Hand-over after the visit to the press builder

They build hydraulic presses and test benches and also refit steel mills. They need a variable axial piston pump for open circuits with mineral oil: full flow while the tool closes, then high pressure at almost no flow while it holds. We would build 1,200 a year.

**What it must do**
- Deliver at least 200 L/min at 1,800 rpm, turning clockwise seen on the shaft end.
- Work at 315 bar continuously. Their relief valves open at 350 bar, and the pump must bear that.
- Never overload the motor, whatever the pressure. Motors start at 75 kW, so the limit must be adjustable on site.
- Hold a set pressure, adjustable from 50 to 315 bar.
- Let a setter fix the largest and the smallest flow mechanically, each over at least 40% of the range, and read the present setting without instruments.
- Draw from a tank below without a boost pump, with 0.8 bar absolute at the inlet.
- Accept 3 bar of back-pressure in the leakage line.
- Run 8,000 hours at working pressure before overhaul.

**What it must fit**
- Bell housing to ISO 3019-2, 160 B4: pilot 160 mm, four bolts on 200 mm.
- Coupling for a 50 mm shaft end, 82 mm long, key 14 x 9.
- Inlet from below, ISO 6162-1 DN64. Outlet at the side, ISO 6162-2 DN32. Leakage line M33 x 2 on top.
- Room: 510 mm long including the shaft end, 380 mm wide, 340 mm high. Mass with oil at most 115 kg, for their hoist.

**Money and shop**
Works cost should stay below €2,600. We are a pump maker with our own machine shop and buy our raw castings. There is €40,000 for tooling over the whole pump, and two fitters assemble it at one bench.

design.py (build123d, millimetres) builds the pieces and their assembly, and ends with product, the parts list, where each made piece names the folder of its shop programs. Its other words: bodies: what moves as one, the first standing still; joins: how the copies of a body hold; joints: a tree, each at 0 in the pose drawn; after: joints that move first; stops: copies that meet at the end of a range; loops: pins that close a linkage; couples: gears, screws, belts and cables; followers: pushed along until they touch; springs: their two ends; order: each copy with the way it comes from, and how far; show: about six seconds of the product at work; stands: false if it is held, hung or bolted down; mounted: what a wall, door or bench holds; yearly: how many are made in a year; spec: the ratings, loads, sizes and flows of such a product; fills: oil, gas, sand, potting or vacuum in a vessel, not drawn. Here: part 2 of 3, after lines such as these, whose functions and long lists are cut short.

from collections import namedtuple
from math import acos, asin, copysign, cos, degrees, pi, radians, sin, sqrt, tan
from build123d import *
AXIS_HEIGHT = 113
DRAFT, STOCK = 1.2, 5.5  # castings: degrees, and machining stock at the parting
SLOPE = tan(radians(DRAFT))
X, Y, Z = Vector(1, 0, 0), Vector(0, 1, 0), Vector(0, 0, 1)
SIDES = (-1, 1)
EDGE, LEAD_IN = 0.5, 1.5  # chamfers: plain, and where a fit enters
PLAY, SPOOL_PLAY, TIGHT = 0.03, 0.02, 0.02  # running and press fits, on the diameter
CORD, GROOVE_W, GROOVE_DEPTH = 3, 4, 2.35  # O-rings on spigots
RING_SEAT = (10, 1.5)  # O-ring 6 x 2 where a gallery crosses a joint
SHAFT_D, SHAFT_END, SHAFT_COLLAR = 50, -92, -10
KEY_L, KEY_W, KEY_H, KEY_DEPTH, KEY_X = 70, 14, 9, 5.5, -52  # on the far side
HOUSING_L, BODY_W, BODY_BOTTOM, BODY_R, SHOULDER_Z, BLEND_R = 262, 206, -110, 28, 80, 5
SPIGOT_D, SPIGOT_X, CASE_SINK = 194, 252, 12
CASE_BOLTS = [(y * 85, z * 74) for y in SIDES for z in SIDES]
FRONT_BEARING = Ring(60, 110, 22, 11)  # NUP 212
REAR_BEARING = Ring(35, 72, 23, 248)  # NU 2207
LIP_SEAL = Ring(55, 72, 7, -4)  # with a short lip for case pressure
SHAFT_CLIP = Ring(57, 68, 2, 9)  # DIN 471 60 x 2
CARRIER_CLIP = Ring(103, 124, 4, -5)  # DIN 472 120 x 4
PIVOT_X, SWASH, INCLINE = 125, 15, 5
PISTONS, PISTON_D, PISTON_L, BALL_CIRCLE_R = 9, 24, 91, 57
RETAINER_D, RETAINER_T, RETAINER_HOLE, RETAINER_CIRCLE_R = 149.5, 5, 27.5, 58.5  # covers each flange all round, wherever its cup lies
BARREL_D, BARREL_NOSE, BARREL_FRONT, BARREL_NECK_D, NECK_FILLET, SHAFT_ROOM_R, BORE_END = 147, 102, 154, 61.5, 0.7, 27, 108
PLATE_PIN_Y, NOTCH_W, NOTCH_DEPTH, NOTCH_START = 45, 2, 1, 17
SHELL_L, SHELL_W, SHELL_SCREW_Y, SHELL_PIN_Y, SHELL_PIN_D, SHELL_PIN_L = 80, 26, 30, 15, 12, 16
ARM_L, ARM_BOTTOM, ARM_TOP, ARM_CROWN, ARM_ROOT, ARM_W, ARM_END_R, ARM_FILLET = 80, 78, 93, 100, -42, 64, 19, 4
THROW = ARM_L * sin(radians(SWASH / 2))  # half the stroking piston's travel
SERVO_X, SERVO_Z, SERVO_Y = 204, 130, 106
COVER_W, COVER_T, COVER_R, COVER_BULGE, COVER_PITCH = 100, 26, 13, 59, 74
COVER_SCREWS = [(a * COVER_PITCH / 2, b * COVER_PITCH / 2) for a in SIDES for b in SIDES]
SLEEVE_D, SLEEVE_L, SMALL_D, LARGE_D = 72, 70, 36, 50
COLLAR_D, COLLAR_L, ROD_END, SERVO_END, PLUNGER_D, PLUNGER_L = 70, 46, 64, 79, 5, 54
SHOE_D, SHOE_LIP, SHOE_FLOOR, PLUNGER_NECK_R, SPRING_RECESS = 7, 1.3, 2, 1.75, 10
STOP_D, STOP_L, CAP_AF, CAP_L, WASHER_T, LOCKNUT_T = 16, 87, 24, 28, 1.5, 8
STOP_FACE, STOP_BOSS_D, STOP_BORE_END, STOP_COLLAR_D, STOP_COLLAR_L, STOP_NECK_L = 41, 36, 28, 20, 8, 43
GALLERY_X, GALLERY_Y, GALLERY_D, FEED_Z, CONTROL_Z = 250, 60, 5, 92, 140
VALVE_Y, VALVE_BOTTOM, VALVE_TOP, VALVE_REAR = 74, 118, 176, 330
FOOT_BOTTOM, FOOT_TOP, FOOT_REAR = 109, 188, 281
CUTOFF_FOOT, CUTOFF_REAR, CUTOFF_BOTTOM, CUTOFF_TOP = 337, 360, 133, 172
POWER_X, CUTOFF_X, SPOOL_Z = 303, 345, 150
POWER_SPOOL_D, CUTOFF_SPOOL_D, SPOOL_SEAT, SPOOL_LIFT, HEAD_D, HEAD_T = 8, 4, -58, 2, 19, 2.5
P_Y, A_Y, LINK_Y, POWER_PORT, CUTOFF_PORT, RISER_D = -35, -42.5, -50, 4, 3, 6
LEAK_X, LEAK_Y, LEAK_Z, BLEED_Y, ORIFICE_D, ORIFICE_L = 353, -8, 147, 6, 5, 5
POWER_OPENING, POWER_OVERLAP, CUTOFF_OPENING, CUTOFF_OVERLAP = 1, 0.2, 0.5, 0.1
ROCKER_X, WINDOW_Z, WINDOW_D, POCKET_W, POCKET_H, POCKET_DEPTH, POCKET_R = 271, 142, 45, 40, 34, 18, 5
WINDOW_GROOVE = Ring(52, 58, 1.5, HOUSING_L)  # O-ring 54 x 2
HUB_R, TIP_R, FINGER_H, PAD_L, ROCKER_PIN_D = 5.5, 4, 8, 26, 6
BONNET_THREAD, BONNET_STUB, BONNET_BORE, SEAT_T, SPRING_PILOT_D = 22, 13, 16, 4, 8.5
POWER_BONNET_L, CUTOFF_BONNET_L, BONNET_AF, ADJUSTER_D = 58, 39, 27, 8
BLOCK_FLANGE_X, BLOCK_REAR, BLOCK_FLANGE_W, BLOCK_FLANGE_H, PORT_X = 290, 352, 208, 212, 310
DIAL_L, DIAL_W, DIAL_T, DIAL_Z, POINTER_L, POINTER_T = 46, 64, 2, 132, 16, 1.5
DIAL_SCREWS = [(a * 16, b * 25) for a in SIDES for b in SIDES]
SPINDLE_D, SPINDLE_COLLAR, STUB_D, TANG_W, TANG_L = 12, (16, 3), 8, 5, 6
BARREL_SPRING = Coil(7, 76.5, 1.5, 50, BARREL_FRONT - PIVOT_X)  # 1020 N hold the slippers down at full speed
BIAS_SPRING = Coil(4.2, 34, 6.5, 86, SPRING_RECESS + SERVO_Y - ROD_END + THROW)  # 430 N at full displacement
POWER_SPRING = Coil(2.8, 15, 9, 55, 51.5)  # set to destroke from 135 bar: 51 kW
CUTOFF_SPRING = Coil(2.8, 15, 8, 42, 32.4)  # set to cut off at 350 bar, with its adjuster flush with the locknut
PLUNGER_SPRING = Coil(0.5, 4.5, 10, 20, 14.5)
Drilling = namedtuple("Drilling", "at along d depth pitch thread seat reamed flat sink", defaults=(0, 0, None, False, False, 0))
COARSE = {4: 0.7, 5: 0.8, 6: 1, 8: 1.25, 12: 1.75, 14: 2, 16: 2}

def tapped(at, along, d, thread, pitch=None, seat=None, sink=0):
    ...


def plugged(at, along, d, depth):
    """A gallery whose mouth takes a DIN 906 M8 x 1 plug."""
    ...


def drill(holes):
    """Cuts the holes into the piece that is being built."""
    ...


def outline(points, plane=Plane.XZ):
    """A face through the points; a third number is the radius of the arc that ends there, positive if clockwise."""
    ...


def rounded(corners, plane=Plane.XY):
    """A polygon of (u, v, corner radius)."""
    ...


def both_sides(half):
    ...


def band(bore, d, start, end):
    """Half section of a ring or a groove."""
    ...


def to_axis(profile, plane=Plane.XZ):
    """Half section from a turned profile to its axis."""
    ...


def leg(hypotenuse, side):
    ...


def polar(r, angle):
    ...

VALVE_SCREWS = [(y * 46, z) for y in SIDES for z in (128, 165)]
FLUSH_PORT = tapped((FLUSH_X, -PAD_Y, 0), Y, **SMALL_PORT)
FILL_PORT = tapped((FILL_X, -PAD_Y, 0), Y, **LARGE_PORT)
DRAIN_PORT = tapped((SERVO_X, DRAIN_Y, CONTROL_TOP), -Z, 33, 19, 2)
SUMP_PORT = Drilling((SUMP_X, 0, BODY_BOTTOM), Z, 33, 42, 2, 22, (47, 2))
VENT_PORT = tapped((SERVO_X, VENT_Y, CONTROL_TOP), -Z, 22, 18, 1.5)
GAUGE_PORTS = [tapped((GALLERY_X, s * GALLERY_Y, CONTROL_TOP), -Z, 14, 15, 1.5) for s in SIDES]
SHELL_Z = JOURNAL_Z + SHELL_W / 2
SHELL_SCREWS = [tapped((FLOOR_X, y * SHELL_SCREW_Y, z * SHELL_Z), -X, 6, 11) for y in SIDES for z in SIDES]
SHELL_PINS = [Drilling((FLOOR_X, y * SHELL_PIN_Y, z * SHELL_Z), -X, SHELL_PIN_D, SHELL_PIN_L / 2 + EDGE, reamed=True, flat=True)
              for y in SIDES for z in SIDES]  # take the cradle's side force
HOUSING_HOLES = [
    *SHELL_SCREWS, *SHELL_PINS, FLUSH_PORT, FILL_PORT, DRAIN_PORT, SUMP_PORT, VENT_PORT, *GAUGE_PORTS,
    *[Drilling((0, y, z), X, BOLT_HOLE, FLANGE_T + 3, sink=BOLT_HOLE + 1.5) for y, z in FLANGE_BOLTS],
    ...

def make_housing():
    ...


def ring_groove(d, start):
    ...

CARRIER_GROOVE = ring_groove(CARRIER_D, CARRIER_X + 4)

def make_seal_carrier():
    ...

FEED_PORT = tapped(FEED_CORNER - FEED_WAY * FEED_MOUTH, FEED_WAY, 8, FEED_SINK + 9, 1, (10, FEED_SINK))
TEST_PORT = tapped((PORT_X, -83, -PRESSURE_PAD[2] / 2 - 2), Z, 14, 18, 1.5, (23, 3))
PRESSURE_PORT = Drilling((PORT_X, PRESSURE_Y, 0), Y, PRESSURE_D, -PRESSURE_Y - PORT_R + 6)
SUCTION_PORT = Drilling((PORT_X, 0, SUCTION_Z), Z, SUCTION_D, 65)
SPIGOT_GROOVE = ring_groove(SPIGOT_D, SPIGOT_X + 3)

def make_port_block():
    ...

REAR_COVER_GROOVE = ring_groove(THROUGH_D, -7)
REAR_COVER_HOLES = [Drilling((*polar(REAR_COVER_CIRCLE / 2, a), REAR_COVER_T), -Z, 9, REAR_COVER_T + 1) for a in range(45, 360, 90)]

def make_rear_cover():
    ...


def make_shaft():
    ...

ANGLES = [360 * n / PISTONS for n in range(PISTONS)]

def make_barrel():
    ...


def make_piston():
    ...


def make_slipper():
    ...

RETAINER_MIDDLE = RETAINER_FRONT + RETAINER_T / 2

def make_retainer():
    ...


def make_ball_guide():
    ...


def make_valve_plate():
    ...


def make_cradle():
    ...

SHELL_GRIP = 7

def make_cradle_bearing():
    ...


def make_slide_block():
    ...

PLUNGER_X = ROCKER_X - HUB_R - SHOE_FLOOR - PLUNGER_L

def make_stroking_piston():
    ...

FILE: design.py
# Covers: the joint face is z = 0 and the sleeve points to -z
SLEEVE = [(SLEEVE_D / 2 - LEAD_IN, -SLEEVE_L), (SLEEVE_D / 2 - EDGE, 1 - SLEEVE_L), (SLEEVE_D / 2 - EDGE, -28), (SLEEVE_D / 2 - 0.015, -24), (SLEEVE_D / 2 - 0.015, 0)]
SLEEVE_GROOVE = ring_groove(SLEEVE_D, -10)
COVER_SINK, COVER_FEED_R, COVER_FEED_Z = 7, 16, 8
COVER_BOLT_HOLES = [Drilling((a, b, COVER_T), -Z, 13.5, COVER_T + 1, seat=(20, COVER_SINK)) for a, b in COVER_SCREWS]
STOP_HOLE = tapped((0, 0, STOP_FACE + 2), -Z, STOP_D, STOP_FACE + 2 - STOP_BORE_END, 1.5, (STOP_BOSS_D + 2, 2))
COVER_INLET, FAR_FEED = [Drilling((x, 0, 0), Z, POWER_PORT, COVER_FEED_Z) for x in (GALLERY_X - SERVO_X, COVER_FEED_R)]
COVER_GALLERY = plugged((COVER_BULGE, 0, COVER_FEED_Z), -X, GALLERY_D, COVER_BULGE - COVER_FEED_R + 2)
NEAR_RECESS = Drilling((0, 0, 0), Z, SMALL_D - 1, SPRING_RECESS, flat=True)  # seats the bias spring and opens the gallery


def cover_plate():
    half = COVER_W / 2
    side = [(half, -half, COVER_R), (half, half, COVER_R), (23, half, 6), (10, COVER_BULGE, 10)]
    with BuildPart() as plate:
        extrude(rounded([(x, y, r) for y, x, r in both_sides(side)][::-1]), COVER_T, dir=Z, taper=DRAFT)
        fillet(plate.faces().sort_by(Axis.Z)[-1].edges(), 2)
        top = STOP_FACE + 2  # a boss for the stop screw, with stock on its face
        revolve(to_axis([(STOP_BOSS_D / 2 + SLOPE * top / 2, top / 2), (STOP_BOSS_D / 2, top)]))
        fillet(plate.edges(Select.NEW), 3)
    return plate.part


def stop_bore(floor):
    """The stop screw's collar slides and seals in it."""
    return Drilling((0, 0, floor), Z, STOP_COLLAR_D, STOP_BORE_END - floor, reamed=True, flat=True, sink=STOP_COLLAR_D + 2)


def make_cover(bore, *holes):
    with BuildPart() as cover:
        add(cover_plate())
        revolve(outline([(bore / 2, 0), (bore / 2, LEAD_IN - SLEEVE_L), (bore / 2 + EDGE, -SLEEVE_L), *SLEEVE]))
        revolve(outline(SLEEVE_GROOVE), mode=Mode.SUBTRACT)
        drill([*COVER_BOLT_HOLES, STOP_HOLE, COVER_INLET, *holes, *COVER_GALLERY])
    return cover.part


def make_near_cover():
    return make_cover(SMALL_D, NEAR_RECESS, stop_bore(SPRING_RECESS))


def make_far_cover():
    return make_cover(LARGE_D, FAR_FEED, stop_bore(0))


def hexagon(af, start, end):
    """Half section of a hexagon's length, its corners chamfered at 30 degrees."""
    return [(af / 2 - EDGE, start), (af / 2 + 2.5, start + 1.7), (af / 2 + 2.5, end - 1.7), (af / 2 - EDGE, end)]


def from_hexagon(af, profile, holes):
    with BuildPart() as piece:
        with BuildSketch():
            RegularPolygon(af / 2, 6, major_radius=False)
        extrude(amount=profile[-1][1], both=True)
        revolve(to_axis(profile), mode=Mode.INTERSECT)
        drill(holes)
    return piece.part


STOP_CAP = hexagon(CAP_AF, 0, CAP_L)
CAP_HOLE = Drilling((0, 0, 0), Z, STOP_D, CAP_L - 4, 1.5, CAP_L - 7, flat=True)  # the crown holds delivery pressure if the screw's seal fails


def make_stop_cap():
    return from_hexagon(CAP_AF, STOP_CAP, [CAP_HOLE])


# Stop screw: z = 0 at its outer end. The collar carries the seal and can't pass the cover's thread
STOP_COLLAR = band(STOP_D - 1, STOP_COLLAR_D - 0.06, -STOP_NECK_L - STOP_COLLAR_L, -STOP_NECK_L)
STOP_GROOVE = ring_groove(STOP_COLLAR_D, 2 - STOP_NECK_L - STOP_COLLAR_L)
STOP_RELIEF = band(STOP_D - 2.3, STOP_D + 1, -STOP_NECK_L, 2.5 - STOP_NECK_L)


def make_stop_screw():
    with BuildPart() as screw:
        add(make_screw(STOP_D, STOP_L, 0, 0, 8))
        revolve(outline(STOP_COLLAR))
        for cut in (STOP_GROOVE, STOP_RELIEF):
            revolve(outline(cut), mode=Mode.SUBTRACT)
    return screw.part


# ---------------------------------------------------------------- Regulators
VALVE_L, VALVE_SINK = VALVE_REAR - HOUSING_L, 10
CUTOFF_SCREWS = [(-19, SPOOL_Z + 8), (33, SPOOL_Z + 8)]
ROCKER_PIN_L, ROCKER_PIN_Z = 60, 118


def spool_bore(x, d, end):
    chamber = VALVE_Y + SPOOL_SEAT
    return [Drilling((x, -VALVE_Y, SPOOL_Z), Y, BONNET_THREAD, chamber, 1.5, chamber - 2.25, flat=True),
            Drilling((x, SPOOL_SEAT, SPOOL_Z), Y, d, end - SPOOL_SEAT, reamed=True, flat=True)]


def footed(front, step, rear, foot, body):
    """Side view of a valve body with a taller foot; foot and body are (bottom, top)."""
    lower, upper = ([(front, f), (step, f), (step, b), (rear, b)] for f, b in zip(foot, body))
    return lower + upper[::-1]


PIVOT_PORT = tapped((ROCKER_X, -THROW, FOOT_TOP), -Z, 8, 10, 1)
POWER_HOLES = [
    Drilling((HOUSING_L, -THROW, SPOOL_Z), X, 18, POWER_X + TIP_R + 2 - HOUSING_L, flat=True),
    Drilling((HOUSING_L, P_Y, SPOOL_Z), X, POWER_PORT, POWER_X - HOUSING_L),
    Drilling((HOUSING_L, GALLERY_Y, CONTROL_Z), X, POWER_PORT, VALVE_L / 2 + 1),
    Drilling((VALVE_REAR, GALLERY_Y, CONTROL_Z), -X, POWER_PORT, VALVE_L / 2 + 1, seat=RING_SEAT),
    Drilling((VALVE_REAR, P_Y, SPOOL_Z), -X, POWER_PORT, VALVE_REAR - POWER_X, seat=RING_SEAT),
    Drilling((VALVE_REAR, LINK_Y, SPOOL_Z), -X, POWER_PORT, VALVE_REAR - POWER_X + POWER_SPOOL_D, seat=RING_SEAT),  # crosses the bore, to balance the spool
    # To the case: the pressure valve's spring chamber, and the bleed of the control pressure
    Drilling((VALVE_REAR, LEAK_Y, LEAK_Z), -X, POWER_PORT, VALVE_REAR - POWER_X - TIP_R, seat=RING_SEAT),
    Drilling((VALVE_REAR, BLEED_Y, CONTROL_Z), -X, GALLERY_D, VALVE_L - POCKET_DEPTH + 1, seat=RING_SEAT),
    *[Drilling((VALVE_REAR, y, z), -X, 9, VALVE_L + 1, seat=(14, VALVE_SINK)) for y, z in VALVE_SCREWS],
    *[tapped((VALVE_REAR, y, z), -X, 8, 13) for y, z in CUTOFF_SCREWS],
    *spool_bore(POWER_X, POWER_SPOOL_D, -THROW),
    PIVOT_PORT, Drilling(PIVOT_PORT.at, -Z, ROCKER_PIN_D, FOOT_TOP - ROCKER_PIN_Z, reamed=True),
]
POWER_SIDE = footed(HOUSING_L, FOOT_REAR, VALVE_REAR, (FOOT_BOTTOM, FOOT_TOP), (VALVE_BOTTOM, VALVE_TOP))


def make_power_valve_body():
    with BuildPart() as body:
        extrude(outline(POWER_SIDE), VALVE_Y, both=True)
        window = Plane((HOUSING_L, 0, WINDOW_Z), Y, X)
        with BuildSketch(window):
            RectangleRounded(POCKET_W, POCKET_H, POCKET_R)
        extrude(amount=POCKET_DEPTH, mode=Mode.SUBTRACT)
        with BuildSketch(window):
            Circle(WINDOW_GROOVE.d / 2)
            Circle(WINDOW_GROOVE.bore / 2, mode=Mode.SUBTRACT)
        extrude(amount=WINDOW_GROOVE.w, mode=Mode.SUBTRACT)
        drill(POWER_HOLES)
    return body.part


CUTOFF_SINK = 6
CUTOFF_SIDE = footed(VALVE_REAR, CUTOFF_FOOT, CUTOFF_REAR, (VALVE_BOTTOM, VALVE_TOP), (CUTOFF_BOTTOM, CUTOFF_TOP))
PILOT_PORT = tapped((LEAK_X, LINK_Y, CUTOFF_TOP), -Z, 8, 10, 1)  # DIN 3852 M8 x 1: lets the air out of the leak gallery
LEAK_GALLERY = Drilling((LEAK_X, SPOOL_SEAT, LEAK_Z), Y, CUTOFF_PORT, LEAK_Y - SPOOL_SEAT + 2)  # drains the spring chamber
DAMPING_SEAT, BLEED_SEAT = [tapped((VALVE_REAR, y, CONTROL_Z), X, ORIFICE_D, ORIFICE_L + 2) for y in (GALLERY_Y, BLEED_Y)]
CUTOFF_GALLERY = plugged((CUTOFF_X, VALVE_Y, CONTROL_Z), -Y, GALLERY_D, VALVE_Y - A_Y + 2)
CUTOFF_RISER = plugged((CUTOFF_X, A_Y, CUTOFF_TOP), -Z, RISER_D, CUTOFF_TOP - CONTROL_Z)
CUTOFF_HOLES = [
    *[Drilling((VALVE_REAR, y, z), X, CUTOFF_PORT, CUTOFF_X - VALVE_REAR) for y, z in ((P_Y, SPOOL_Z), (LINK_Y, SPOOL_Z), (GALLERY_Y, CONTROL_Z), (BLEED_Y, CONTROL_Z))],
    LEAK_GALLERY, Drilling((VALVE_REAR, LEAK_Y, LEAK_Z), X, CUTOFF_PORT, LEAK_X - VALVE_REAR + 2), DAMPING_SEAT, BLEED_SEAT,
    *[Drilling((CUTOFF_REAR, y, z), -X, 9, CUTOFF_REAR - VALVE_REAR + 1, seat=(14, CUTOFF_SINK)) for y, z in CUTOFF_SCREWS],
    *CUTOFF_GALLERY, *CUTOFF_RISER, PILOT_PORT, Drilling(PILOT_PORT.at, -Z, POWER_PORT, CUTOFF_TOP - LEAK_Z),
    *spool_bore(CUTOFF_X, CUTOFF_SPOOL_D, P_Y + 4),
]


def make_pressure_valve_body():
    with BuildPart() as body:
        extrude(outline(CUTOFF_SIDE), VALVE_Y, both=True)
        drill(CUTOFF_HOLES)
    return body.part


# Spools: the head seats on z = 0 and the stem points to +z. At rest the metering land leaves its port open by its OPENING.
def spool_profile(d, length):
    r = (d - SPOOL_PLAY) / 2
    return [(SPRING_PILOT_D / 2 - EDGE, -HEAD_T - 6), (SPRING_PILOT_D / 2, EDGE - HEAD_T - 6), (SPRING_PILOT_D / 2, -HEAD_T),
            (HEAD_D / 2, -HEAD_T), (HEAD_D / 2, 0), (r, 0), (r, length)]


POWER_LAND = LINK_Y - POWER_PORT / 2 + POWER_OPENING - SPOOL_SEAT
POWER_SPOOL = spool_profile(POWER_SPOOL_D, -THROW - TIP_R - SPOOL_SEAT)
POWER_GROOVES = [band(4.5, POWER_SPOOL_D + 1, POWER_LAND - 5, POWER_LAND),
                 band(4.5, POWER_SPOOL_D + 1, POWER_LAND + POWER_PORT + POWER_OVERLAP, P_Y + POWER_PORT - SPOOL_SEAT)]
POWER_VENTS = [Drilling((0, 0, POWER_SPOOL[0][1]), Z, 2.5, POWER_SPOOL[-1][1] - POWER_SPOOL[0][1]),
               *[Drilling((POWER_SPOOL_D / 2, 0, z - 2.5), -X, 2, POWER_SPOOL_D) for z in (POWER_LAND, POWER_SPOOL[-1][1])]]  # vent the large end to the case
CUTOFF_LAND = A_Y - RISER_D / 2 + CUTOFF_OPENING - SPOOL_SEAT
CUTOFF_SPOOL = spool_profile(CUTOFF_SPOOL_D, CUTOFF_LAND + RISER_D + CUTOFF_OVERLAP)
CUTOFF_GROOVE = band(2.5, CUTOFF_SPOOL_D + 1, LINK_Y - 2 - SPOOL_SEAT, CUTOFF_LAND)


def make_power_spool():
    with BuildPart() as spool:
        revolve(to_axis(POWER_SPOOL))
        for groove in POWER_GROOVES:
            revolve(outline(groove), mode=Mode.SUBTRACT)
        drill(POWER_VENTS)
    return spool.part


def make_pressure_spool():
    with BuildPart() as spool:
        revolve(to_axis(CUTOFF_SPOOL))
        revolve(outline(CUTOFF_GROOVE), mode=Mode.SUBTRACT)
    return spool.part


FINGER_L, ROCKER_H, FINGER_Z = POWER_X - ROCKER_X, POCKET_H - 0.4, SPOOL_Z - WINDOW_Z
ROCKER_PAD = [(-HUB_R, PAD_L), (-HUB_R, -HUB_R), (0, -HUB_R), (HUB_R, 0, -HUB_R), (HUB_R, PAD_L)]
ROCKER_FINGER = [(0, -HUB_R), (FINGER_L - POWER_SPOOL_D, -TIP_R), (FINGER_L, -TIP_R), (FINGER_L, TIP_R, -TIP_R), (HUB_R + 4.5, TIP_R), (HUB_R, TIP_R + 4.5, 4.5)]
ROCKER_EYE = Drilling((0, 0, -ROCKER_H / 2), Z, ROCKER_PIN_D + 0.05, ROCKER_H + 1, reamed=True)  # E9 on a stock dowel


def make_rocker():
    with BuildPart() as rocker:
        extrude(outline(ROCKER_PAD, Plane.XY), ROCKER_H / 2, both=True)
        extrude(outline(ROCKER_FINGER + [(0, HUB_R)], Plane.XY.offset(FINGER_Z)), FINGER_H / 2, both=True)
        drill([ROCKER_EYE])
    return rocker.part


PLUNGER_R, SHOE_CENTRE = (PLUNGER_D - SPOOL_PLAY) / 2, SHOE_FLOOR + PLUNGER_D / 2
PLUNGER_BALL = PLUNGER_L - PLUNGER_R
SHOE_OUTSIDE = [(SHOE_D / 2 - EDGE, 0), (SHOE_D / 2, EDGE), (SHOE_D / 2, SHOE_CENTRE)]


def plunger_profile(r):
    return [(r, 0), (r, PLUNGER_BALL - 4), (PLUNGER_NECK_R, PLUNGER_BALL - 3), (PLUNGER_NECK_R, PLUNGER_BALL - leg(r, PLUNGER_NECK_R)),
            (r, PLUNGER_BALL, -r), (0, PLUNGER_BALL + r, -r)]


def make_plunger():
    with BuildPart() as plunger:
        revolve(to_axis(plunger_profile(PLUNGER_R)))
    return plunger.part


def make_plunger_shoe():
    """Swaged over the plunger's ball, it slides flat on the rocker."""
    mouth, top = leg(PLUNGER_D / 2, SHOE_LIP), SHOE_CENTRE + SHOE_LIP
    with BuildPart() as shoe:
        revolve(outline([(0, 0), *SHOE_OUTSIDE, (mouth + 1, top), (mouth, top), (0, SHOE_FLOOR, PLUNGER_D / 2)]))
    return shoe.part


# Bonnets: the shoulder is z = 0 and the thread points to -z
BONNET_NOSE = [(BONNET_THREAD / 2 - 1, -BONNET_STUB), (BONNET_THREAD / 2, 1 - BONNET_STUB), (BONNET_THREAD / 2, 0)]
BONNET_RELIEF = band(BONNET_THREAD - 2, BONNET_THREAD + 1, -4, -1)  # leaves a collar that centres the sealing ring
BONNET_MOUTH = [(BONNET_BORE / 2 + EDGE, -BONNET_STUB), (BONNET_BORE / 2, LEAD_IN - BONNET_STUB)]
POWER_BONNET = [*hexagon(BONNET_AF, 0, 19), (11.5, 19), (11.5, 22), *hexagon(BONNET_AF, 26, 47)[1:], (8, 47), (8, POWER_BONNET_L - EDGE), (8 - EDGE, POWER_BONNET_L)]
CUTOFF_BONNET = [(BONNET_AF / 2 - EDGE, 0), (BONNET_AF / 2 - EDGE, 22), *hexagon(BONNET_AF, 24, CUTOFF_BONNET_L)[1:]]


def bonnet_holes(length, wall):
    return [Drilling((0, 0, -BONNET_STUB), Z, BONNET_BORE, BONNET_STUB + length - wall, flat=True), tapped((0, 0, length), -Z, ADJUSTER_D, wall + 3)]


POWER_BONNET_HOLES, CUTOFF_BONNET_HOLES = bonnet_holes(POWER_BONNET_L, 14), bonnet_holes(CUTOFF_BONNET_L, 8)


def make_bonnet(profile, holes):
    with BuildPart() as bonnet:
        add(from_hexagon(BONNET_AF, BONNET_NOSE + profile, holes))
        revolve(outline(BONNET_RELIEF), mode=Mode.SUBTRACT)
        revolve(to_axis(BONNET_MOUTH), mode=Mode.SUBTRACT)
    return bonnet.part


def make_power_bonnet():
    return make_bonnet(POWER_BONNET, POWER_BONNET_HOLES)


def make_pressure_bonnet():
    return make_bonnet(CUTOFF_BONNET, CUTOFF_BONNET_HOLES)


SEAT_GROOVE = band(BONNET_BORE - 2.4, BONNET_BORE + 1, -SEAT_T / 2 - 1, 1 - SEAT_T / 2)  # O-ring 13.5 x 1.5 keeps the oil from the adjuster's thread
SPRING_SEAT = [(BONNET_BORE / 2 - 0.06, -SEAT_T), (BONNET_BORE / 2 - 0.06, 0), (SPRING_PILOT_D / 2, 0), (SPRING_PILOT_D / 2, SEAT_T - EDGE), (SPRING_PILOT_D / 2 - EDGE, SEAT_T)]


def make_spring_seat():
    with BuildPart() as seat:
        revolve(to_axis(SPRING_SEAT))
        revolve(outline(SEAT_GROOVE), mode=Mode.SUBTRACT)
    return seat.part


def make_spring(coil):
    return make_ring(coil.outer - 2 * coil.wire, coil.outer, coil.fitted)


# ---------------------------------------------------------------- Swash angle indicator: z = 0 under the dial
SPINDLE_FOOT, SPINDLE_TOP, SPINDLE_R = ARM_CROWN - TANG_L + EDGE - DIAL_Z, DIAL_T + EDGE, (SPINDLE_D - 0.06) / 2
SPINDLE = [(SPINDLE_R - EDGE, SPINDLE_FOOT), (SPINDLE_R, SPINDLE_FOOT + EDGE), (SPINDLE_R, -SPINDLE_COLLAR[1] - 0.05), (SPINDLE_COLLAR[0] / 2, -SPINDLE_COLLAR[1] - 0.05),
           (SPINDLE_COLLAR[0] / 2, -0.05), (STUB_D / 2, -0.05), (STUB_D / 2, SPINDLE_TOP)]
SPINDLE_GROOVE = band(SPINDLE_D - 2.4, SPINDLE_D + 1, -10, -8)  # O-ring 9.5 x 1.5
SPINDLE_HOLE = tapped((0, 0, SPINDLE_TOP), -Z, 4, 6)
TICKS = [(polar(POINTER_L + 0.5, 180 + a), polar(POINTER_L + 5.5, 180 + a)) for a in range(-SWASH, SWASH + 1, 5)]
POINTER = [(0, 5, -5), (-POINTER_L, 0.5), (-POINTER_L, -0.5), (0, -5), (5, 0, -5)]


def make_indicator_spindle():
    with BuildPart() as spindle:
        revolve(to_axis(SPINDLE))
        revolve(outline(SPINDLE_GROOVE), mode=Mode.SUBTRACT)
        with BuildSketch(Plane.XY.offset(SPINDLE_FOOT)):
            Circle(SPINDLE_D)
            Rectangle(2 * SPINDLE_D, TANG_W - 0.05, mode=Mode.SUBTRACT)
        extrude(amount=TANG_L, mode=Mode.SUBTRACT)
        drill([SPINDLE_HOLE])
    return spindle.part


def make_dial():
    with BuildPart() as dial:
        with BuildSketch():
            RectangleRounded(DIAL_L, DIAL_W, 4)
            Circle(STUB_D / 2 + EDGE, mode=Mode.SUBTRACT)
            with Locations(*DIAL_SCREWS):
                Circle(4.5 / 2, mode=Mode.SUBTRACT)
        extrude(amount=DIAL_T)
        with BuildSketch(Plane.XY.offset(DIAL_T)):
            for inner, outer in TICKS:
                SlotCenterPoint((Vector(inner) + Vector(outer)) / 2, outer, 0.2)
        extrude(amount=-0.3, mode=Mode.SUBTRACT)
    return dial.part


def make_pointer():
    with BuildPart() as pointer:
        extrude(outline(POINTER, Plane.XY), POINTER_T, dir=Z)
        Hole(4.2 / 2)
    return pointer.part


# ---------------------------------------------------------------- Bought parts
def make_ring(bore, d, w, x=0):
    with BuildPart() as ring:
        revolve(outline(band(bore, d, x, x + w)))
    return ring.part


def make_bearing_ring(size, outer):
    """The inner ring, or the outer ring with its rollers; both bearings get the same ribs"""
    wall = (size.d - size.bore) / 4
    with BuildPart() as ring:
        if outer:
            add(make_ring(size.d - wall, size.d, size.w, size.x))
            add(make_ring(size.bore + wall + 0.06, size.d - wall, size.w - 6, size.x + 3))
        else:
            add(make_ring(size.bore, size.bore + 1.4 * wall, size.w, size.x))
            add(make_ring(size.bore + wall, size.d, size.w - 5.9, size.x + 2.95), mode=Mode.SUBTRACT)
    return ring.part


def make_dowel(d, length):
    with BuildPart() as dowel:
        Cylinder(d / 2, length, align=(Align.CENTER, Align.CENTER, Align.MIN))
        chamfer(dowel.edges().filter_by(GeomType.CIRCLE), d / 10)
    return dowel.part


def make_circlip(size, lug_r):
    with BuildPart() as clip:
        with BuildSketch(Plane.XY.offset(size.x)):
            Circle(size.d / 2)
            Circle(size.bore / 2, mode=Mode.SUBTRACT)
            with PolarLocations(lug_r, 2, 78, 48):
                Circle(size.w * 1.3)
                Circle(size.w / 2, mode=Mode.SUBTRACT)
            Rectangle(lug_r / 4, size.d, align=(Align.CENTER, Align.MIN), mode=Mode.SUBTRACT)
        extrude(amount=size.w)
    return clip.part


def make_o_ring(bore, cord):
    with BuildPart() as ring:
        Torus((bore + cord) / 2, cord / 2)
    return ring.part


def make_screw(d, length, head_d, head_h, socket):
    """A socket screw, set screw or screw plug; it bears on z = 0."""
    with BuildPart() as screw:
        head = [(head_d / 2, 0), (head_d / 2, head_h * 0.85), (head_d / 2 - head_h * 0.15, head_h)] if head_h else []
        revolve(to_axis([(d / 2 - EDGE, -length), (d / 2, EDGE - length), (d / 2, 0), *head]))
        with BuildSketch(Plane.XY.offset(head_h)):
            RegularPolygon(socket / 2, 6, major_radius=False)
        extrude(amount=-0.6 * socket, mode=Mode.SUBTRACT)
    return screw.part


def make_orifice(bore):
    with BuildPart() as orifice:
        add(make_screw(ORIFICE_D, ORIFICE_L, 0, 0, 2.5))
        Hole(bore / 2)
    return orifice.part


def make_hex_plug(d, length, collar_d, af, height):
    with BuildPart() as plug:
        revolve(to_axis([(d / 2, -length), (d / 2, 0), (collar_d / 2, 0), (collar_d / 2, 2)]))
        with BuildSketch():
            RegularPolygon(af / 2, 6, major_radius=False)
        extrude(amount=height)
    return plug.part


def make_nut(d, af, height):
    with BuildPart() as nut:
        with BuildSketch():
            RegularPolygon(af / 2, 6, major_radius=False)
        extrude(amount=height)
        revolve(outline([(d / 2, 0), (af * 0.48, 0), (af * 0.6, af * 0.07), (af * 0.6, height - af * 0.07), (af * 0.48, height), (d / 2, height)]), mode=Mode.INTERSECT)
    return nut.part


def make_key():
    with BuildPart() as key:
        with BuildSketch():
            SlotOverall(KEY_L, KEY_W)
        extrude(amount=KEY_H)
    return key.part


# ---------------------------------------------------------------- Places, with the pump at rest at full displacement
def point(x, y=0, z=0):
    return Vector(x, y, z + AXIS_HEIGHT)


def place(at, way):
    """Puts a piece's origin at a point of the pump and its z along the way."""
    return Location(Plane(point(*at), x_dir=Y if abs(way.X) > 0.9 else X, z_dir=way))


def mouth(hole, sink=0):
    """The place of a plug or screw in its hole."""
    return place(Vector(hole.at) + hole.along * (sink + (hole.seat[1] if hole.seat else 0)), -hole.along)


PUMP, SHAFT = Location(point(0)), place((0, 0, 0), X)
PIVOT, NORMAL = point(PIVOT_X), Vector(*polar(1, SWASH))
CRADLE = Location(PIVOT, (0, 0, SWASH))
SWASH_FACE = CRADLE * Location(Plane.YZ)
PIN_AT = point(PIVOT_X + ARM_L * cos(radians(SWASH / 2)), THROW, ARM_TOP)
BORE_WAYS = [Vector(cos(radians(INCLINE)), *polar(-sin(radians(INCLINE)), a)) for a in ANGLES]
RADIALS = [Vector(0, *polar(BALL_CIRCLE_R, a)) for a in ANGLES]
BALLS = [PIVOT + radial - way * (radial.dot(NORMAL) / way.dot(NORMAL)) for radial, way in zip(RADIALS, BORE_WAYS)]
SHOE_AT = (ROCKER_X - HUB_R, THROW, SERVO_Z)
BIAS_SEAT = (SERVO_X, -SERVO_Y - SPRING_RECESS, SERVO_Z)
COVERS = [place((SERVO_X, s * SERVO_Y, SERVO_Z), Y * s) for s in SIDES]
STOP_Z = SERVO_END + THROW + STOP_L - SERVO_Y
NUT_Z = STOP_FACE + WASHER_T
CAP_Z = NUT_Z + LOCKNUT_T + WASHER_T
GALLERY_RINGS = [mouth(h, -RING_SEAT[1] / 2) for h in HOUSING_HOLES + POWER_HOLES if h.seat == RING_SEAT]
GALLERY_PLUGS = [place((GALLERY_X, EDGE - SERVO_Y, SPOOL_Z), -Y), mouth(FEED_PORT), mouth(CUTOFF_GALLERY[0]), mouth(CUTOFF_RISER[0]),
                 *[cover * Pos(COVER_BULGE - EDGE, 0, COVER_FEED_Z) * Rot(0, 90, 0) for cover in COVERS]]
Regulator = namedtuple("Regulator", "name x spring bonnet adjuster setting")  # setting: the adjuster's travel, out and in
REGULATORS = [Regulator("Power", POWER_X, POWER_SPRING, POWER_BONNET_L, 30, (-3.5, 7)),  # destrokes from 35 to 350 bar
              Regulator("Pressure", CUTOFF_X, CUTOFF_SPRING, CUTOFF_BONNET_L, 25, (-9.6, 0))]  # cuts off at 20 to 350 bar
SPRING_Y, BONNET_Y = SPOOL_SEAT - HEAD_T, -VALVE_Y - WASHER_T

if __name__ == "__main__":
    piston, slipper = make_piston(), make_slipper()
    shell, cap, seat, stop = make_cradle_bearing(), make_stop_cap(), make_spring_seat(), make_stop_screw()
    adjusters = [place((r.x, SPRING_Y - r.spring.fitted - SEAT_T - r.adjuster, SPOOL_Z), -Y) * make_screw(ADJUSTER_D, r.adjuster, 0, 0, 4) for r in REGULATORS]
    assembly = Compound(children=[
        PUMP * make_housing(),  # Housing-1
        PUMP * make_port_block(),  # Port block-1
        place((BLOCK_REAR, 0, 0), X) * make_rear_cover(),  # Rear cover-1
        SHAFT * make_seal_carrier(),  # Seal carrier-1
        SHAFT * make_shaft(),  # Shaft-1
        SHAFT * make_barrel(),  # Barrel-1
        SHAFT * make_valve_plate(),  # Valve plate-1
        *[Location(Plane(ball, z_dir=way)) * piston for ball, way in zip(BALLS, BORE_WAYS)],  # Piston
        *[Location(Plane(ball, z_dir=NORMAL)) * slipper for ball in BALLS],  # Slipper
        SWASH_FACE * make_retainer(),  # Retainer-1
        place((PIVOT_X, 0, 0), X) * make_ball_guide(),  # Ball guide-1
        place((PIVOT_X, 0, 0), X) * make_spring(BARREL_SPRING),  # Barrel spring-1
        CRADLE * make_cradle(),  # Cradle-1
        *[Location(point(PIVOT_X, 0, s * SHELL_Z)) * shell for s in SIDES],  # Cradle bearing
        Location(PIN_AT) * make_slide_block(),  # Slide block-1
        place((SERVO_X, THROW, SERVO_Z), Y) * make_stroking_piston(),  # Stroking piston-1
        place(BIAS_SEAT, Y) * make_spring(BIAS_SPRING),  # Bias spring-1
        COVERS[0] * make_near_cover(),  # Near cover-1
        COVERS[1] * make_far_cover(),  # Far cover-1
        *[cover * Pos(0, 0, CAP_Z) * Rot(0, 0, 30) * cap for cover in COVERS],  # Stop cap
        place((PLUNGER_X, THROW, SERVO_Z), X) * make_plunger(),  # Plunger-1
        place(SHOE_AT, -X) * make_plunger_shoe(),  # Plunger shoe-1
        place((PLUNGER_X, THROW, SERVO_Z), -X) * make_spring(PLUNGER_SPRING),  # Plunger spring-1
        Location(point(ROCKER_X, -THROW, WINDOW_Z)) * make_rocker(),  # Rocker-1
        PUMP * make_power_valve_body(),  # Power valve body-1
        PUMP * make_pressure_valve_body(),  # Pressure valve body-1
        place((POWER_X, SPOOL_SEAT, SPOOL_Z), Y) * make_power_spool(),  # Power spool-1
        place((CUTOFF_X, SPOOL_SEAT, SPOOL_Z), Y) * make_pressure_spool(),  # Pressure spool-1
        place((POWER_X, SPRING_Y, SPOOL_Z), -Y) * make_spring(POWER_SPRING),  # Power spring-1
        place((CUTOFF_X, SPRING_Y, SPOOL_Z), -Y) * make_spring(CUTOFF_SPRING),  # Pressure spring-1
        place((POWER_X, BONNET_Y, SPOOL_Z), -Y) * make_power_bonnet(),  # Power bonnet-1
        place((CUTOFF_X, BONNET_Y, SPOOL_Z), -Y) * make_pressure_bonnet(),  # Pressure bonnet-1
        *[place((r.x, SPRING_Y - r.spring.fitted, SPOOL_Z), Y) * seat for r in REGULATORS],  # Spring seat
        CRADLE * Pos(0, 0, DIAL_Z) * make_indicator_spindle(),  # Indicator spindle-1
        CRADLE * Pos(0, 0, DIAL_Z + SPINDLE_TOP) * make_pointer(),  # Pointer-1
        Location(point(PIVOT_X, 0, DIAL_Z)) * make_dial(),  # Dial-1
        SHAFT * make_bearing_ring(FRONT_BEARING, outer=True),  # Front bearing outer-1
        SHAFT * make_bearing_ring(FRONT_BEARING, outer=False),  # Front bearing inner-1
        SHAFT * make_bearing_ring(REAR_BEARING, outer=True),  # Rear bearing outer-1
        SHAFT * make_bearing_ring(REAR_BEARING, outer=False),  # Rear bearing inner-1
        SHAFT * make_ring(*LIP_SEAL),  # Lip seal-1
        SHAFT * make_circlip(CARRIER_CLIP, 56),  # Carrier circlip-1
        SHAFT * make_circlip(SHAFT_CLIP, 33),  # Shaft circlip-1
        place((KEY_X, SHAFT_D / 2 - KEY_DEPTH, 0), Y) * make_key(),  # Key-1
        *[mouth(h, h.depth) * make_dowel(SHELL_PIN_D, SHELL_PIN_L) for h in SHELL_PINS],  # Shell pin
        place((SPIGOT_X - 4, PLATE_PIN_Y, 0), X) * make_dowel(6, 12),  # Plate pin-1
        place((ROCKER_X, -THROW, ROCKER_PIN_Z), Z) * make_dowel(ROCKER_PIN_D, ROCKER_PIN_L),  # Rocker pin-1
        *[place((BLOCK_FLANGE_X - CASE_SINK, y, z), X) * make_screw(16, 40, 24, 16, 14) for y, z in CASE_BOLTS],  # Case screw
        *[cover * Pos(a, b, COVER_T - COVER_SINK) * make_screw(12, 40, 18, 12, 10) for cover in COVERS for a, b in COVER_SCREWS],  # Cover screw
        *[mouth(h, -SHELL_GRIP) * make_screw(6, 16, 10, 6, 5) for h in SHELL_SCREWS],  # Bearing screw
        *[place((BLOCK_REAR, 0, 0), X) * Pos(h.at) * make_screw(8, 20, 13, 8, 6) for h in REAR_COVER_HOLES],  # Rear screw
        *[place((VALVE_REAR - VALVE_SINK, y, z), X) * make_screw(8, 70, 13, 8, 6) for y, z in VALVE_SCREWS],  # Power valve screw
        *[place((CUTOFF_REAR - CUTOFF_SINK, y, z), X) * make_screw(8, 35, 13, 8, 6) for y, z in CUTOFF_SCREWS],  # Pressure valve screw
        *[place((PIVOT_X + a, b, DIAL_Z + DIAL_T), Z) * make_screw(4, 8, 7.6, 2.2, 2.5) for a, b in DIAL_SCREWS],  # Dial screw
        CRADLE * Pos(0, 0, DIAL_Z + SPINDLE_TOP + POINTER_T) * make_screw(4, 6, 7.6, 2.2, 2.5),  # Pointer screw-1
        *[cover * Pos(0, 0, STOP_Z) * stop for cover in COVERS],  # Stop screw
        *[cover * Pos(0, 0, NUT_Z) * Rot(0, 0, 30) * make_nut(STOP_D, CAP_AF, LOCKNUT_T) for cover in COVERS],  # Stop locknut
        *[cover * Pos(0, 0, z - WASHER_T) * make_ring(STOP_D + 0.2, 22, WASHER_T) for cover in COVERS for z in (NUT_Z, CAP_Z)],  # Stop washer
        *[place((r.x, -VALVE_Y, SPOOL_Z), -Y) * make_ring(BONNET_THREAD + 0.2, 27, WASHER_T) for r in REGULATORS],  # Bonnet washer
        adjusters[0],  # Power adjuster-1
        adjusters[1],  # Pressure adjuster-1
        *[place((r.x, BONNET_Y - r.bonnet, SPOOL_Z), -Y) * make_nut(ADJUSTER_D, 13, 6.8) for r in REGULATORS],  # Adjuster locknut
        *[mouth(h) * make_screw(14, 12, 19, 3, 6) for h in (FLUSH_PORT, *GAUGE_PORTS, TEST_PORT)],  # Small plug
        *[mouth(h) * make_screw(33, 16, 39, 5, 17) for h in (FILL_PORT, SUMP_PORT)],  # Large plug
        mouth(VENT_PORT) * make_screw(22, 14, 27, 4, 10),  # Vent plug-1
        mouth(PIVOT_PORT) * make_hex_plug(8, 8, 12, 10, 7),  # Pivot plug-1
        *[at * make_screw(8, 8, 0, 0, 4) for at in GALLERY_PLUGS],  # Gallery plug
        mouth(DAMPING_SEAT, EDGE) * make_orifice(1.5),  # Damping orifice-1
        mouth(BLEED_SEAT, EDGE) * make_orifice(0.6),  # Bleed orifice-1
        mouth(DRAIN_PORT) * make_hex_plug(33, 11, 42, 27, 11),  # Drain cap-1
        mouth(PILOT_PORT) * make_hex_plug(8, 5, 14, 10, 8),  # Pilot cap-1
        *[place((r.x, SPRING_Y - r.spring.fitted - SEAT_T / 2, SPOOL_Z), Y) * make_o_ring(13.5, 1.5) for r in REGULATORS],  # Seat O-ring
        *[at * make_o_ring(6, 2) for at in GALLERY_RINGS],  # Gallery O-ring
        SHAFT * Pos(0, 0, CARRIER_GROOVE[0][1] + GROOVE_W / 2) * make_o_ring(115, CORD),  # Carrier O-ring-1
        SHAFT * Pos(0, 0, SPIGOT_GROOVE[0][1] + GROOVE_W / 2) * make_o_ring(189, CORD),  # Case O-ring-1
        SHAFT * Pos(0, 0, BLOCK_REAR + REAR_COVER_GROOVE[0][1] + GROOVE_W / 2) * make_o_ring(35, CORD),  # Rear O-ring-1
        *[cover * Pos(0, 0, SLEEVE_GROOVE[0][1] + GROOVE_W / 2) * make_o_ring(67, CORD) for cover in COVERS],  # Cover O-ring
        *[cover * Pos(0, 0, STOP_Z + STOP_GROOVE[0][1] + GROOVE_W / 2) * make_o_ring(15, CORD) for cover in COVERS],  # Stop O-ring
        place((HOUSING_L + WINDOW_GROOVE.w / 2, 0, WINDOW_Z), X) * make_o_ring(54, 2),  # Window O-ring-1
        CRADLE * Pos(0, 0, DIAL_Z + SPINDLE_GROOVE[0][1] + 1) * make_o_ring(9.5, 1.5),  # Spindle O-ring-1
    ])


# ---------------------------------------------------------------- Product
def copies(name, count, first=1):
    return [f"{name}-{n}" for n in range(first, first + count)]


def put(names, way, travel, **more):
    return {"put": [names] if isinstance(names, str) else names, "from": way, "travel": travel, **more}


def group(name, first, *steps):
    return {"group": name, "steps": [{"put": [first]}, *steps]}


IRON, CASE_STEEL, NITRIDING, FREE_CUTTING = "ductile iron", "case-hardening steel 16MnCr5", "nitriding steel 31CrMoV9", "free-cutting steel 11SMnPb30"
GREY = "#969592 paint"
MADE = [
    (IRON, GREY, ["Housing", "Rear cover", "Power valve body", "Pressure valve body"]),
    ("ductile iron GJS-600", GREY, ["Port block", "Near cover", "Far cover"]),
    (IRON, "steel", ["Seal carrier"]),
    ("ductile iron GJS-600", "steel", ["Cradle"]),
    (CASE_STEEL, "steel", ["Shaft", "Piston", "Ball guide", "Stroking piston"]),
    ("alloy steel 42CrMo4", "steel", ["Barrel", "Stop screw"]),
    (NITRIDING, "steel", ["Retainer", "Rocker"]),
    ("bearing steel 100Cr6", "steel", ["Power spool", "Pressure spool", "Plunger"]),
    ("bronze CuAl10", "bronze", ["Slipper", "Cradle bearing", "Slide block", "Plunger shoe"]),
    ("bronze CuSn12", "bronze", ["Valve plate"]),
    (FREE_CUTTING, "zinc steel", ["Stop cap", "Power bonnet", "Pressure bonnet"]),
    (FREE_CUTTING, "steel", ["Spring seat", "Indicator spindle"]),
    ("stainless steel 304", "stainless steel", ["Dial", "Pointer"]),
    ("spring steel", "steel", ["Barrel spring", "Bias spring", "Power spring", "Pressure spring", "Plunger spring"]),
]
SCREWS = {"Case screw": "M16x40", "Cover screw": "M12x40", "Bearing screw": "M6x16", "Rear screw": "M8x20", "Power valve screw": "M8x70", "Pressure valve screw": "M8x35"}
O_RINGS = {"Gallery": "6x2", "Carrier": "115x3", "Case": "189x3", "Rear": "35x3", "Cover": "67x3", "Stop": "15x3", "Window": "54x2", "Seat": "13.5x1.5", "Spindle": "9.5x1.5"}


def threaded(name, d, pitch, length, finish="zinc steel", material="steel"):
    return {"bought": name, "finish": finish, "material": material, "threads": [{"male": True, "d": d, "pitch": pitch, "from": [0, 0, 0], "to": [0, 0, -length]}]}


def thread_of(hole):
    return [{"male": False, "d": hole.d, "pitch": hole.pitch, "from": hole.at, "to": Vector(hole.at) + hole.along * hole.thread}]


pieces = {name: {"folder": name.lower().replace(" ", "_"), "material": material, "finish": finish} for material, finish, names in MADE for name in names}
pieces["Slipper"]["set"] = pieces["Plunger shoe"]["set"] = True
pieces["Stop cap"]["threads"] = thread_of(CAP_HOLE)
pieces["Stop screw"]["threads"] = [{"male": True, "d": STOP_D, "pitch": 1.5, "from": [0, 0, 0], "to": [0, 0, STOP_RELIEF[-1][1]]}]
pieces["Near cover"]["threads"] = pieces["Far cover"]["threads"] = thread_of(STOP_HOLE)
for r in REGULATORS:
    pieces[f"{r.name} valve body"]["threads"] = thread_of(spool_bore(r.x, 0, 0)[0])
    pieces[f"{r.name} bonnet"]["threads"] = [{"male": True, "d": BONNET_THREAD, "pitch": 1.5, "from": [0, 0, BONNET_RELIEF[0][1]], "to": [0, 0, -BONNET_STUB]}]
    pieces[f"{r.name} adjuster"] = {"bought": f"ISO4026 M{ADJUSTER_D}x{r.adjuster}", "finish": "zinc steel"}
pieces["Power bonnet"]["threads"] += thread_of(POWER_BONNET_HOLES[1])
pieces["Pressure bonnet"]["threads"] += thread_of(CUTOFF_BONNET_HOLES[1])
pieces |= {
    **{name: {"bought": f"ISO4762 {size}", "finish": "blackened steel"} for name, size in SCREWS.items()},
    **{f"{name} O-ring": {"bought": f"ORING {size}", "material": "rubber NBR"} for name, size in O_RINGS.items()},
    **{f"Front bearing {ring}": {"bought": "cylindrical roller bearing NUP 212, 60 x 110 x 22", "material": "steel", "finish": "steel"} for ring in ("inner", "outer")},
    **{f"Rear bearing {ring}": {"bought": "cylindrical roller bearing NU 2207 C3, 35 x 72 x 23", "material": "steel", "finish": "steel"} for ring in ("inner", "outer")},
    "Lip seal": {"bought": "pressure shaft seal 55 x 72 x 7, 5 bar", "material": "rubber FKM", "finish": "black rubber"},
    "Carrier circlip": {"bought": "circlip DIN 472 120 x 4", "material": "spring steel", "finish": "blackened steel"},
    "Shaft circlip": {"bought": "circlip DIN 471 60 x 2", "material": "spring steel", "finish": "blackened steel", "flexible": True},
    "Key": {"bought": "parallel key DIN 6885 A 14 x 9 x 70", "material": "steel C45", "finish": "steel"},
    "Shell pin": {"bought": "ISO2338 12x16"},
    "Plate pin": {"bought": "ISO2338 6x12"},
    "Rocker pin": {"bought": "ISO2338 6x60"},
    "Dial screw": {"bought": "ISO7380 M4x8"},
    "Pointer screw": {"bought": "ISO7380 M4x6"},
    "Stop locknut": {"bought": "ISO4035 M16x1.5"},
    "Adjuster locknut": {"bought": "ISO4032 M8"},
    "Stop washer": {"bought": "sealing ring DIN 7603 A 16 x 22", "material": "soft iron", "finish": "steel"},
    "Bonnet washer": {"bought": "sealing ring DIN 7603 A 22 x 27", "material": "soft aluminium", "finish": "aluminium"},
    "Small plug": threaded("screw plug DIN 908 M14 x 1.5 with NBR seal", 14, 1.5, 12),
    "Vent plug": threaded("screw plug DIN 908 M22 x 1.5 with NBR seal", 22, 1.5, 14),
    "Large plug": threaded("screw plug DIN 908 M33 x 2 with NBR seal", 33, 2, 16),
    "Pivot plug": threaded("hexagon screw plug M8 x 1 with NBR seal", 8, 1, 8, "blackened steel"),
    "Gallery plug": threaded("taper plug DIN 906 M8 x 1", 8, 1, 8),
    "Damping orifice": threaded("orifice screw M5 x 5, bore 1.5", ORIFICE_D, COARSE[ORIFICE_D], ORIFICE_L, "steel"),
    "Bleed orifice": threaded("orifice screw M5 x 5, bore 0.6", ORIFICE_D, COARSE[ORIFICE_D], ORIFICE_L, "steel"),
    # Both caps come off before the pump is started: the drain is piped to tank, the small port is vented and plugged
    "Drain cap": threaded("transport plug M33 x 2", 33, 2, 11, "#f0dc50 plastic", "HDPE"),
    "Pilot cap": threaded("transport plug M8 x 1", 8, 1, 5, "#f0dc50 plastic", "HDPE"),
}

NUMBERS = range(1, PISTONS + 1)
ROCKER_SWING = degrees(asin(SPOOL_LIFT / FINGER_L))
BAR, TORQUE = 350, 696
PISTON_FORCE = round(BAR * pi * PISTON_D**2 / 40)
INLET, OUTLET = (point(*port.at) + port.along * 5 for port in (SUCTION_PORT, PRESSURE_PORT))
CYLINDERS = [PIVOT + radial + way * (BORE_END - EDGE) for radial, way in zip(RADIALS, BORE_WAYS)]
RETAINER_HOLES = [(SWASH_FACE * Pos(*polar(RETAINER_CIRCLE_R, a), RETAINER_MIDDLE)).position for a in ANGLES]

def cover_steps(n, name, way):
    return [group(f"stop {n}", f"Stop screw-{n}", put(f"Stop O-ring-{n}", -way, 50)),
            group(name, f"{name}-1", put(f"Cover O-ring-{n}", -way, 80), put(f"Gallery plug-{n + 4}", X, 15), put(f"@stop {n}", -way, 150)),
            put(f"Gallery O-ring-{n + 3}", way, 10), put(f"@{name}", way, 90), put(copies("Cover screw", 4, 4 * n - 3), way, 50),
            put(f"Stop washer-{2 * n - 1}", way, 40), put(f"Stop locknut-{n}", way, 40),
            put(f"Stop washer-{2 * n}", way, 30), put(f"Stop cap-{n}", way, 30)]


def regulator_steps(n, name):
    return [group(f"seat {n}", f"Spring seat-{n}", put(f"Seat O-ring-{n}", -Y, 10)),
            put(f"{name} spool-1", -Y, 70), put(f"{name} spring-1", -Y, 30), put(f"@seat {n}", -Y, 20), put(f"Bonnet washer-{n}", -Y, 60),
            put(f"{name} bonnet-1", -Y, 70), put(f"{name} adjuster-1", -Y, 30), put(f"Adjuster locknut-{n}", -Y, 30)]


def locked_screw(name, pair, at, inward, pitch, travel, **first):
    """Joints of a setting screw and of its locknut, which backs off first."""
    screw, turns = {"type": "screw", "at": at, "axis": inward, "pitch": pitch}, [360 * mm / pitch for mm in travel]
    lock, slack = f"{name} lock", -turns[1] - 180
    return [screw | {"name": name, "on": "frame", "moves": name, "range": turns, "after": {lock: slack, **first}, "holds_by": pair},
            screw | {"name": lock, "on": name, "moves": lock, "range": [slack, 0]}]


product = {
    "name": "Hydraulic variable axial piston pump, 125 cm3",
    "yearly": 1200,
    "pieces": pieces,
    "bodies": {
        "frame": ["Housing-1"],
        "rotor": ["Shaft-1", "Key-1", "Front bearing inner-1", "Rear bearing inner-1", "Shaft circlip-1", "Barrel-1", "Barrel spring-1", "Ball guide-1"],
        "cradle": ["Cradle-1", "Indicator spindle-1", "Spindle O-ring-1", "Pointer-1", "Pointer screw-1"],
        "retainer": ["Retainer-1"],
        "slide block": ["Slide block-1"],
        "stroking piston": ["Stroking piston-1", "Plunger spring-1"],
        "plunger": ["Plunger-1"],
        "shoe": ["Plunger shoe-1"],
        "rocker": ["Rocker-1"],
        "power spool": ["Power spool-1"],
        "pressure spool": ["Pressure spool-1"],
        **{f"stop {n}": [f"Stop screw-{n}", f"Stop O-ring-{n}"] for n in (1, 2)},
        **{f"seat {n}": [f"Spring seat-{n}", f"Seat O-ring-{n}"] for n in (1, 2)},
        **{f"adjuster {n}": [f"{r.name} adjuster-1"] for n, r in enumerate(REGULATORS, 1)},
        **{f"adjuster {n} lock": [f"Adjuster locknut-{n}"] for n in (1, 2)},
        **{f"stop {n} lock": [f"Stop locknut-{n}", f"Stop washer-{2 * n}", f"Stop cap-{n}"] for n in (1, 2)},
        **{f"piston {n}": [f"Piston-{n}"] for n in NUMBERS},
        **{f"slipper {n}": [f"Slipper-{n}"] for n in NUMBERS},
    },
    "joins": [["Front bearing inner-1", "Shaft-1", "press"], ["Rear bearing inner-1", "Shaft-1", "press"], ["Rear bearing outer-1", "Port block-1", "press"],
              ["Lip seal-1", "Seal carrier-1", "press"], ["Key-1", "Shaft-1", "press"], ["Plate pin-1", "Port block-1", "press"],
              ["Rocker pin-1", "Power valve body-1", "press"], ["Carrier circlip-1", "Housing-1", "snap"],
              *[[pin, "Housing-1", "press"] for pin in copies("Shell pin", 4)]],
    "joints": [
        {"name": "shaft", "type": "hinge", "on": "frame", "moves": "rotor", "at": point(FRONT_BEARING.x), "axis": X, "after": {"stroke": 0}},
        {"name": "stroke", "type": "slide", "on": "frame", "moves": "stroking piston", "at": point(SERVO_X, THROW, SERVO_Z), "axis": Y, "range": [-2 * THROW, 0]},
        {"name": "swash", "type": "hinge", "on": "frame", "moves": "cradle", "at": PIVOT, "axis": Z},
        {"name": "block", "type": "slide", "on": "stroking piston", "moves": "slide block", "at": PIN_AT, "axis": X},
        {"name": "retainer", "type": "hinge", "on": "cradle", "moves": "retainer", "at": PIVOT, "axis": NORMAL},
        *[{"name": f"piston {n}", "type": "slide", "on": "rotor", "moves": f"piston {n}", "at": ball, "axis": way} for n, ball, way in zip(NUMBERS, BALLS, BORE_WAYS)],
        *[{"name": f"slipper {n}", "type": "turn-slide", "on": "retainer", "moves": f"slipper {n}", "at": PIVOT, "axis": (ball - PIVOT).normalized(), "about": NORMAL}
          for n, ball in zip(NUMBERS, BALLS)],
        {"name": "rocker", "type": "hinge", "on": "frame", "moves": "rocker", "at": point(ROCKER_X, -THROW, WINDOW_Z), "axis": -Z, "range": [0, ROCKER_SWING]},
        {"name": "plunger", "type": "slide", "on": "stroking piston", "moves": "plunger", "at": point(PLUNGER_X, THROW, SERVO_Z), "axis": X},
        {"name": "shoe", "type": "slide", "on": "rocker", "moves": "shoe", "at": point(*SHOE_AT), "axis": Y},
        *[{"name": f"{r.name.lower()} spool", "type": "slide", "on": "frame", "moves": f"{r.name.lower()} spool", "at": point(r.x, SPOOL_SEAT, SPOOL_Z), "axis": -Y,
           "range": [0, SPOOL_LIFT]} for r in REGULATORS],
        # Each stop screws in as far as half displacement
        *[j for n, s in enumerate(SIDES, 1) for j in locked_screw(f"stop {n}", [f"Stop locknut-{n}", f"Stop screw-{n}"], point(SERVO_X, s * SERVO_Y, SERVO_Z),
                                                                  Y * -s, STOP_HOLE.pitch, (0, THROW), stroke=-THROW)],
        *[j for n, r in enumerate(REGULATORS, 1) for j in locked_screw(f"adjuster {n}", [f"Adjuster locknut-{n}", f"{r.name} adjuster-1"], point(r.x, BONNET_Y - r.bonnet, SPOOL_Z),
                                                                       Y, COARSE[ADJUSTER_D], r.setting)],
        *[{"name": f"seat {n}", "type": "slide", "on": "frame", "moves": f"seat {n}", "at": point(r.x, SPRING_Y - r.spring.fitted, SPOOL_Z), "axis": Y, "range": r.setting}
          for n, r in enumerate(REGULATORS, 1)],
    ],
    "loops": [{"between": ["slide block", "cradle"], "at": PIN_AT, "axis": Z},
              {"between": ["shoe", "plunger"], "at": point(*SHOE_AT) - X * SHOE_CENTRE, "axis": X, "type": "ball"},
              *[{"between": [f"slipper {n}", f"piston {n}"], "at": ball, "axis": NORMAL, "type": "ball"} for n, ball in zip(NUMBERS, BALLS)]],
    # The sprung ball guide takes the retainer round, helped by any slipper that meets the side of its hole
    "couples": [{"follows": "retainer", "drive": "shaft", "ratio": 1, "between": ["Retainer-1", "Ball guide-1"], "friction": True}],
    "followers": [{"joint": "power spool", "between": ["Power spool-1", "Rocker-1"], "toward": -1},
                  *[{"joint": f"seat {n}", "between": [f"Spring seat-{n}", f"{r.name} adjuster-1"], "toward": -1} for n, r in enumerate(REGULATORS, 1)]],
    "stops": [{"joint": "stroke", "at": 0, "between": ["Stroking piston-1", "Stop screw-2"]},
              {"joint": "stroke", "at": -2 * THROW, "between": ["Stroking piston-1", "Stop screw-1"]},
              # The rocker has no stop of its own: its swing ends where the power spool meets its bonnet
              *[{"joint": f"{r.name.lower()} spool", "at": at, "between": [f"{r.name} spool-1", f"{r.name} {end}-1"]}
                for r in REGULATORS for at, end in ((0, "valve body"), (SPOOL_LIFT, "bonnet"))]],
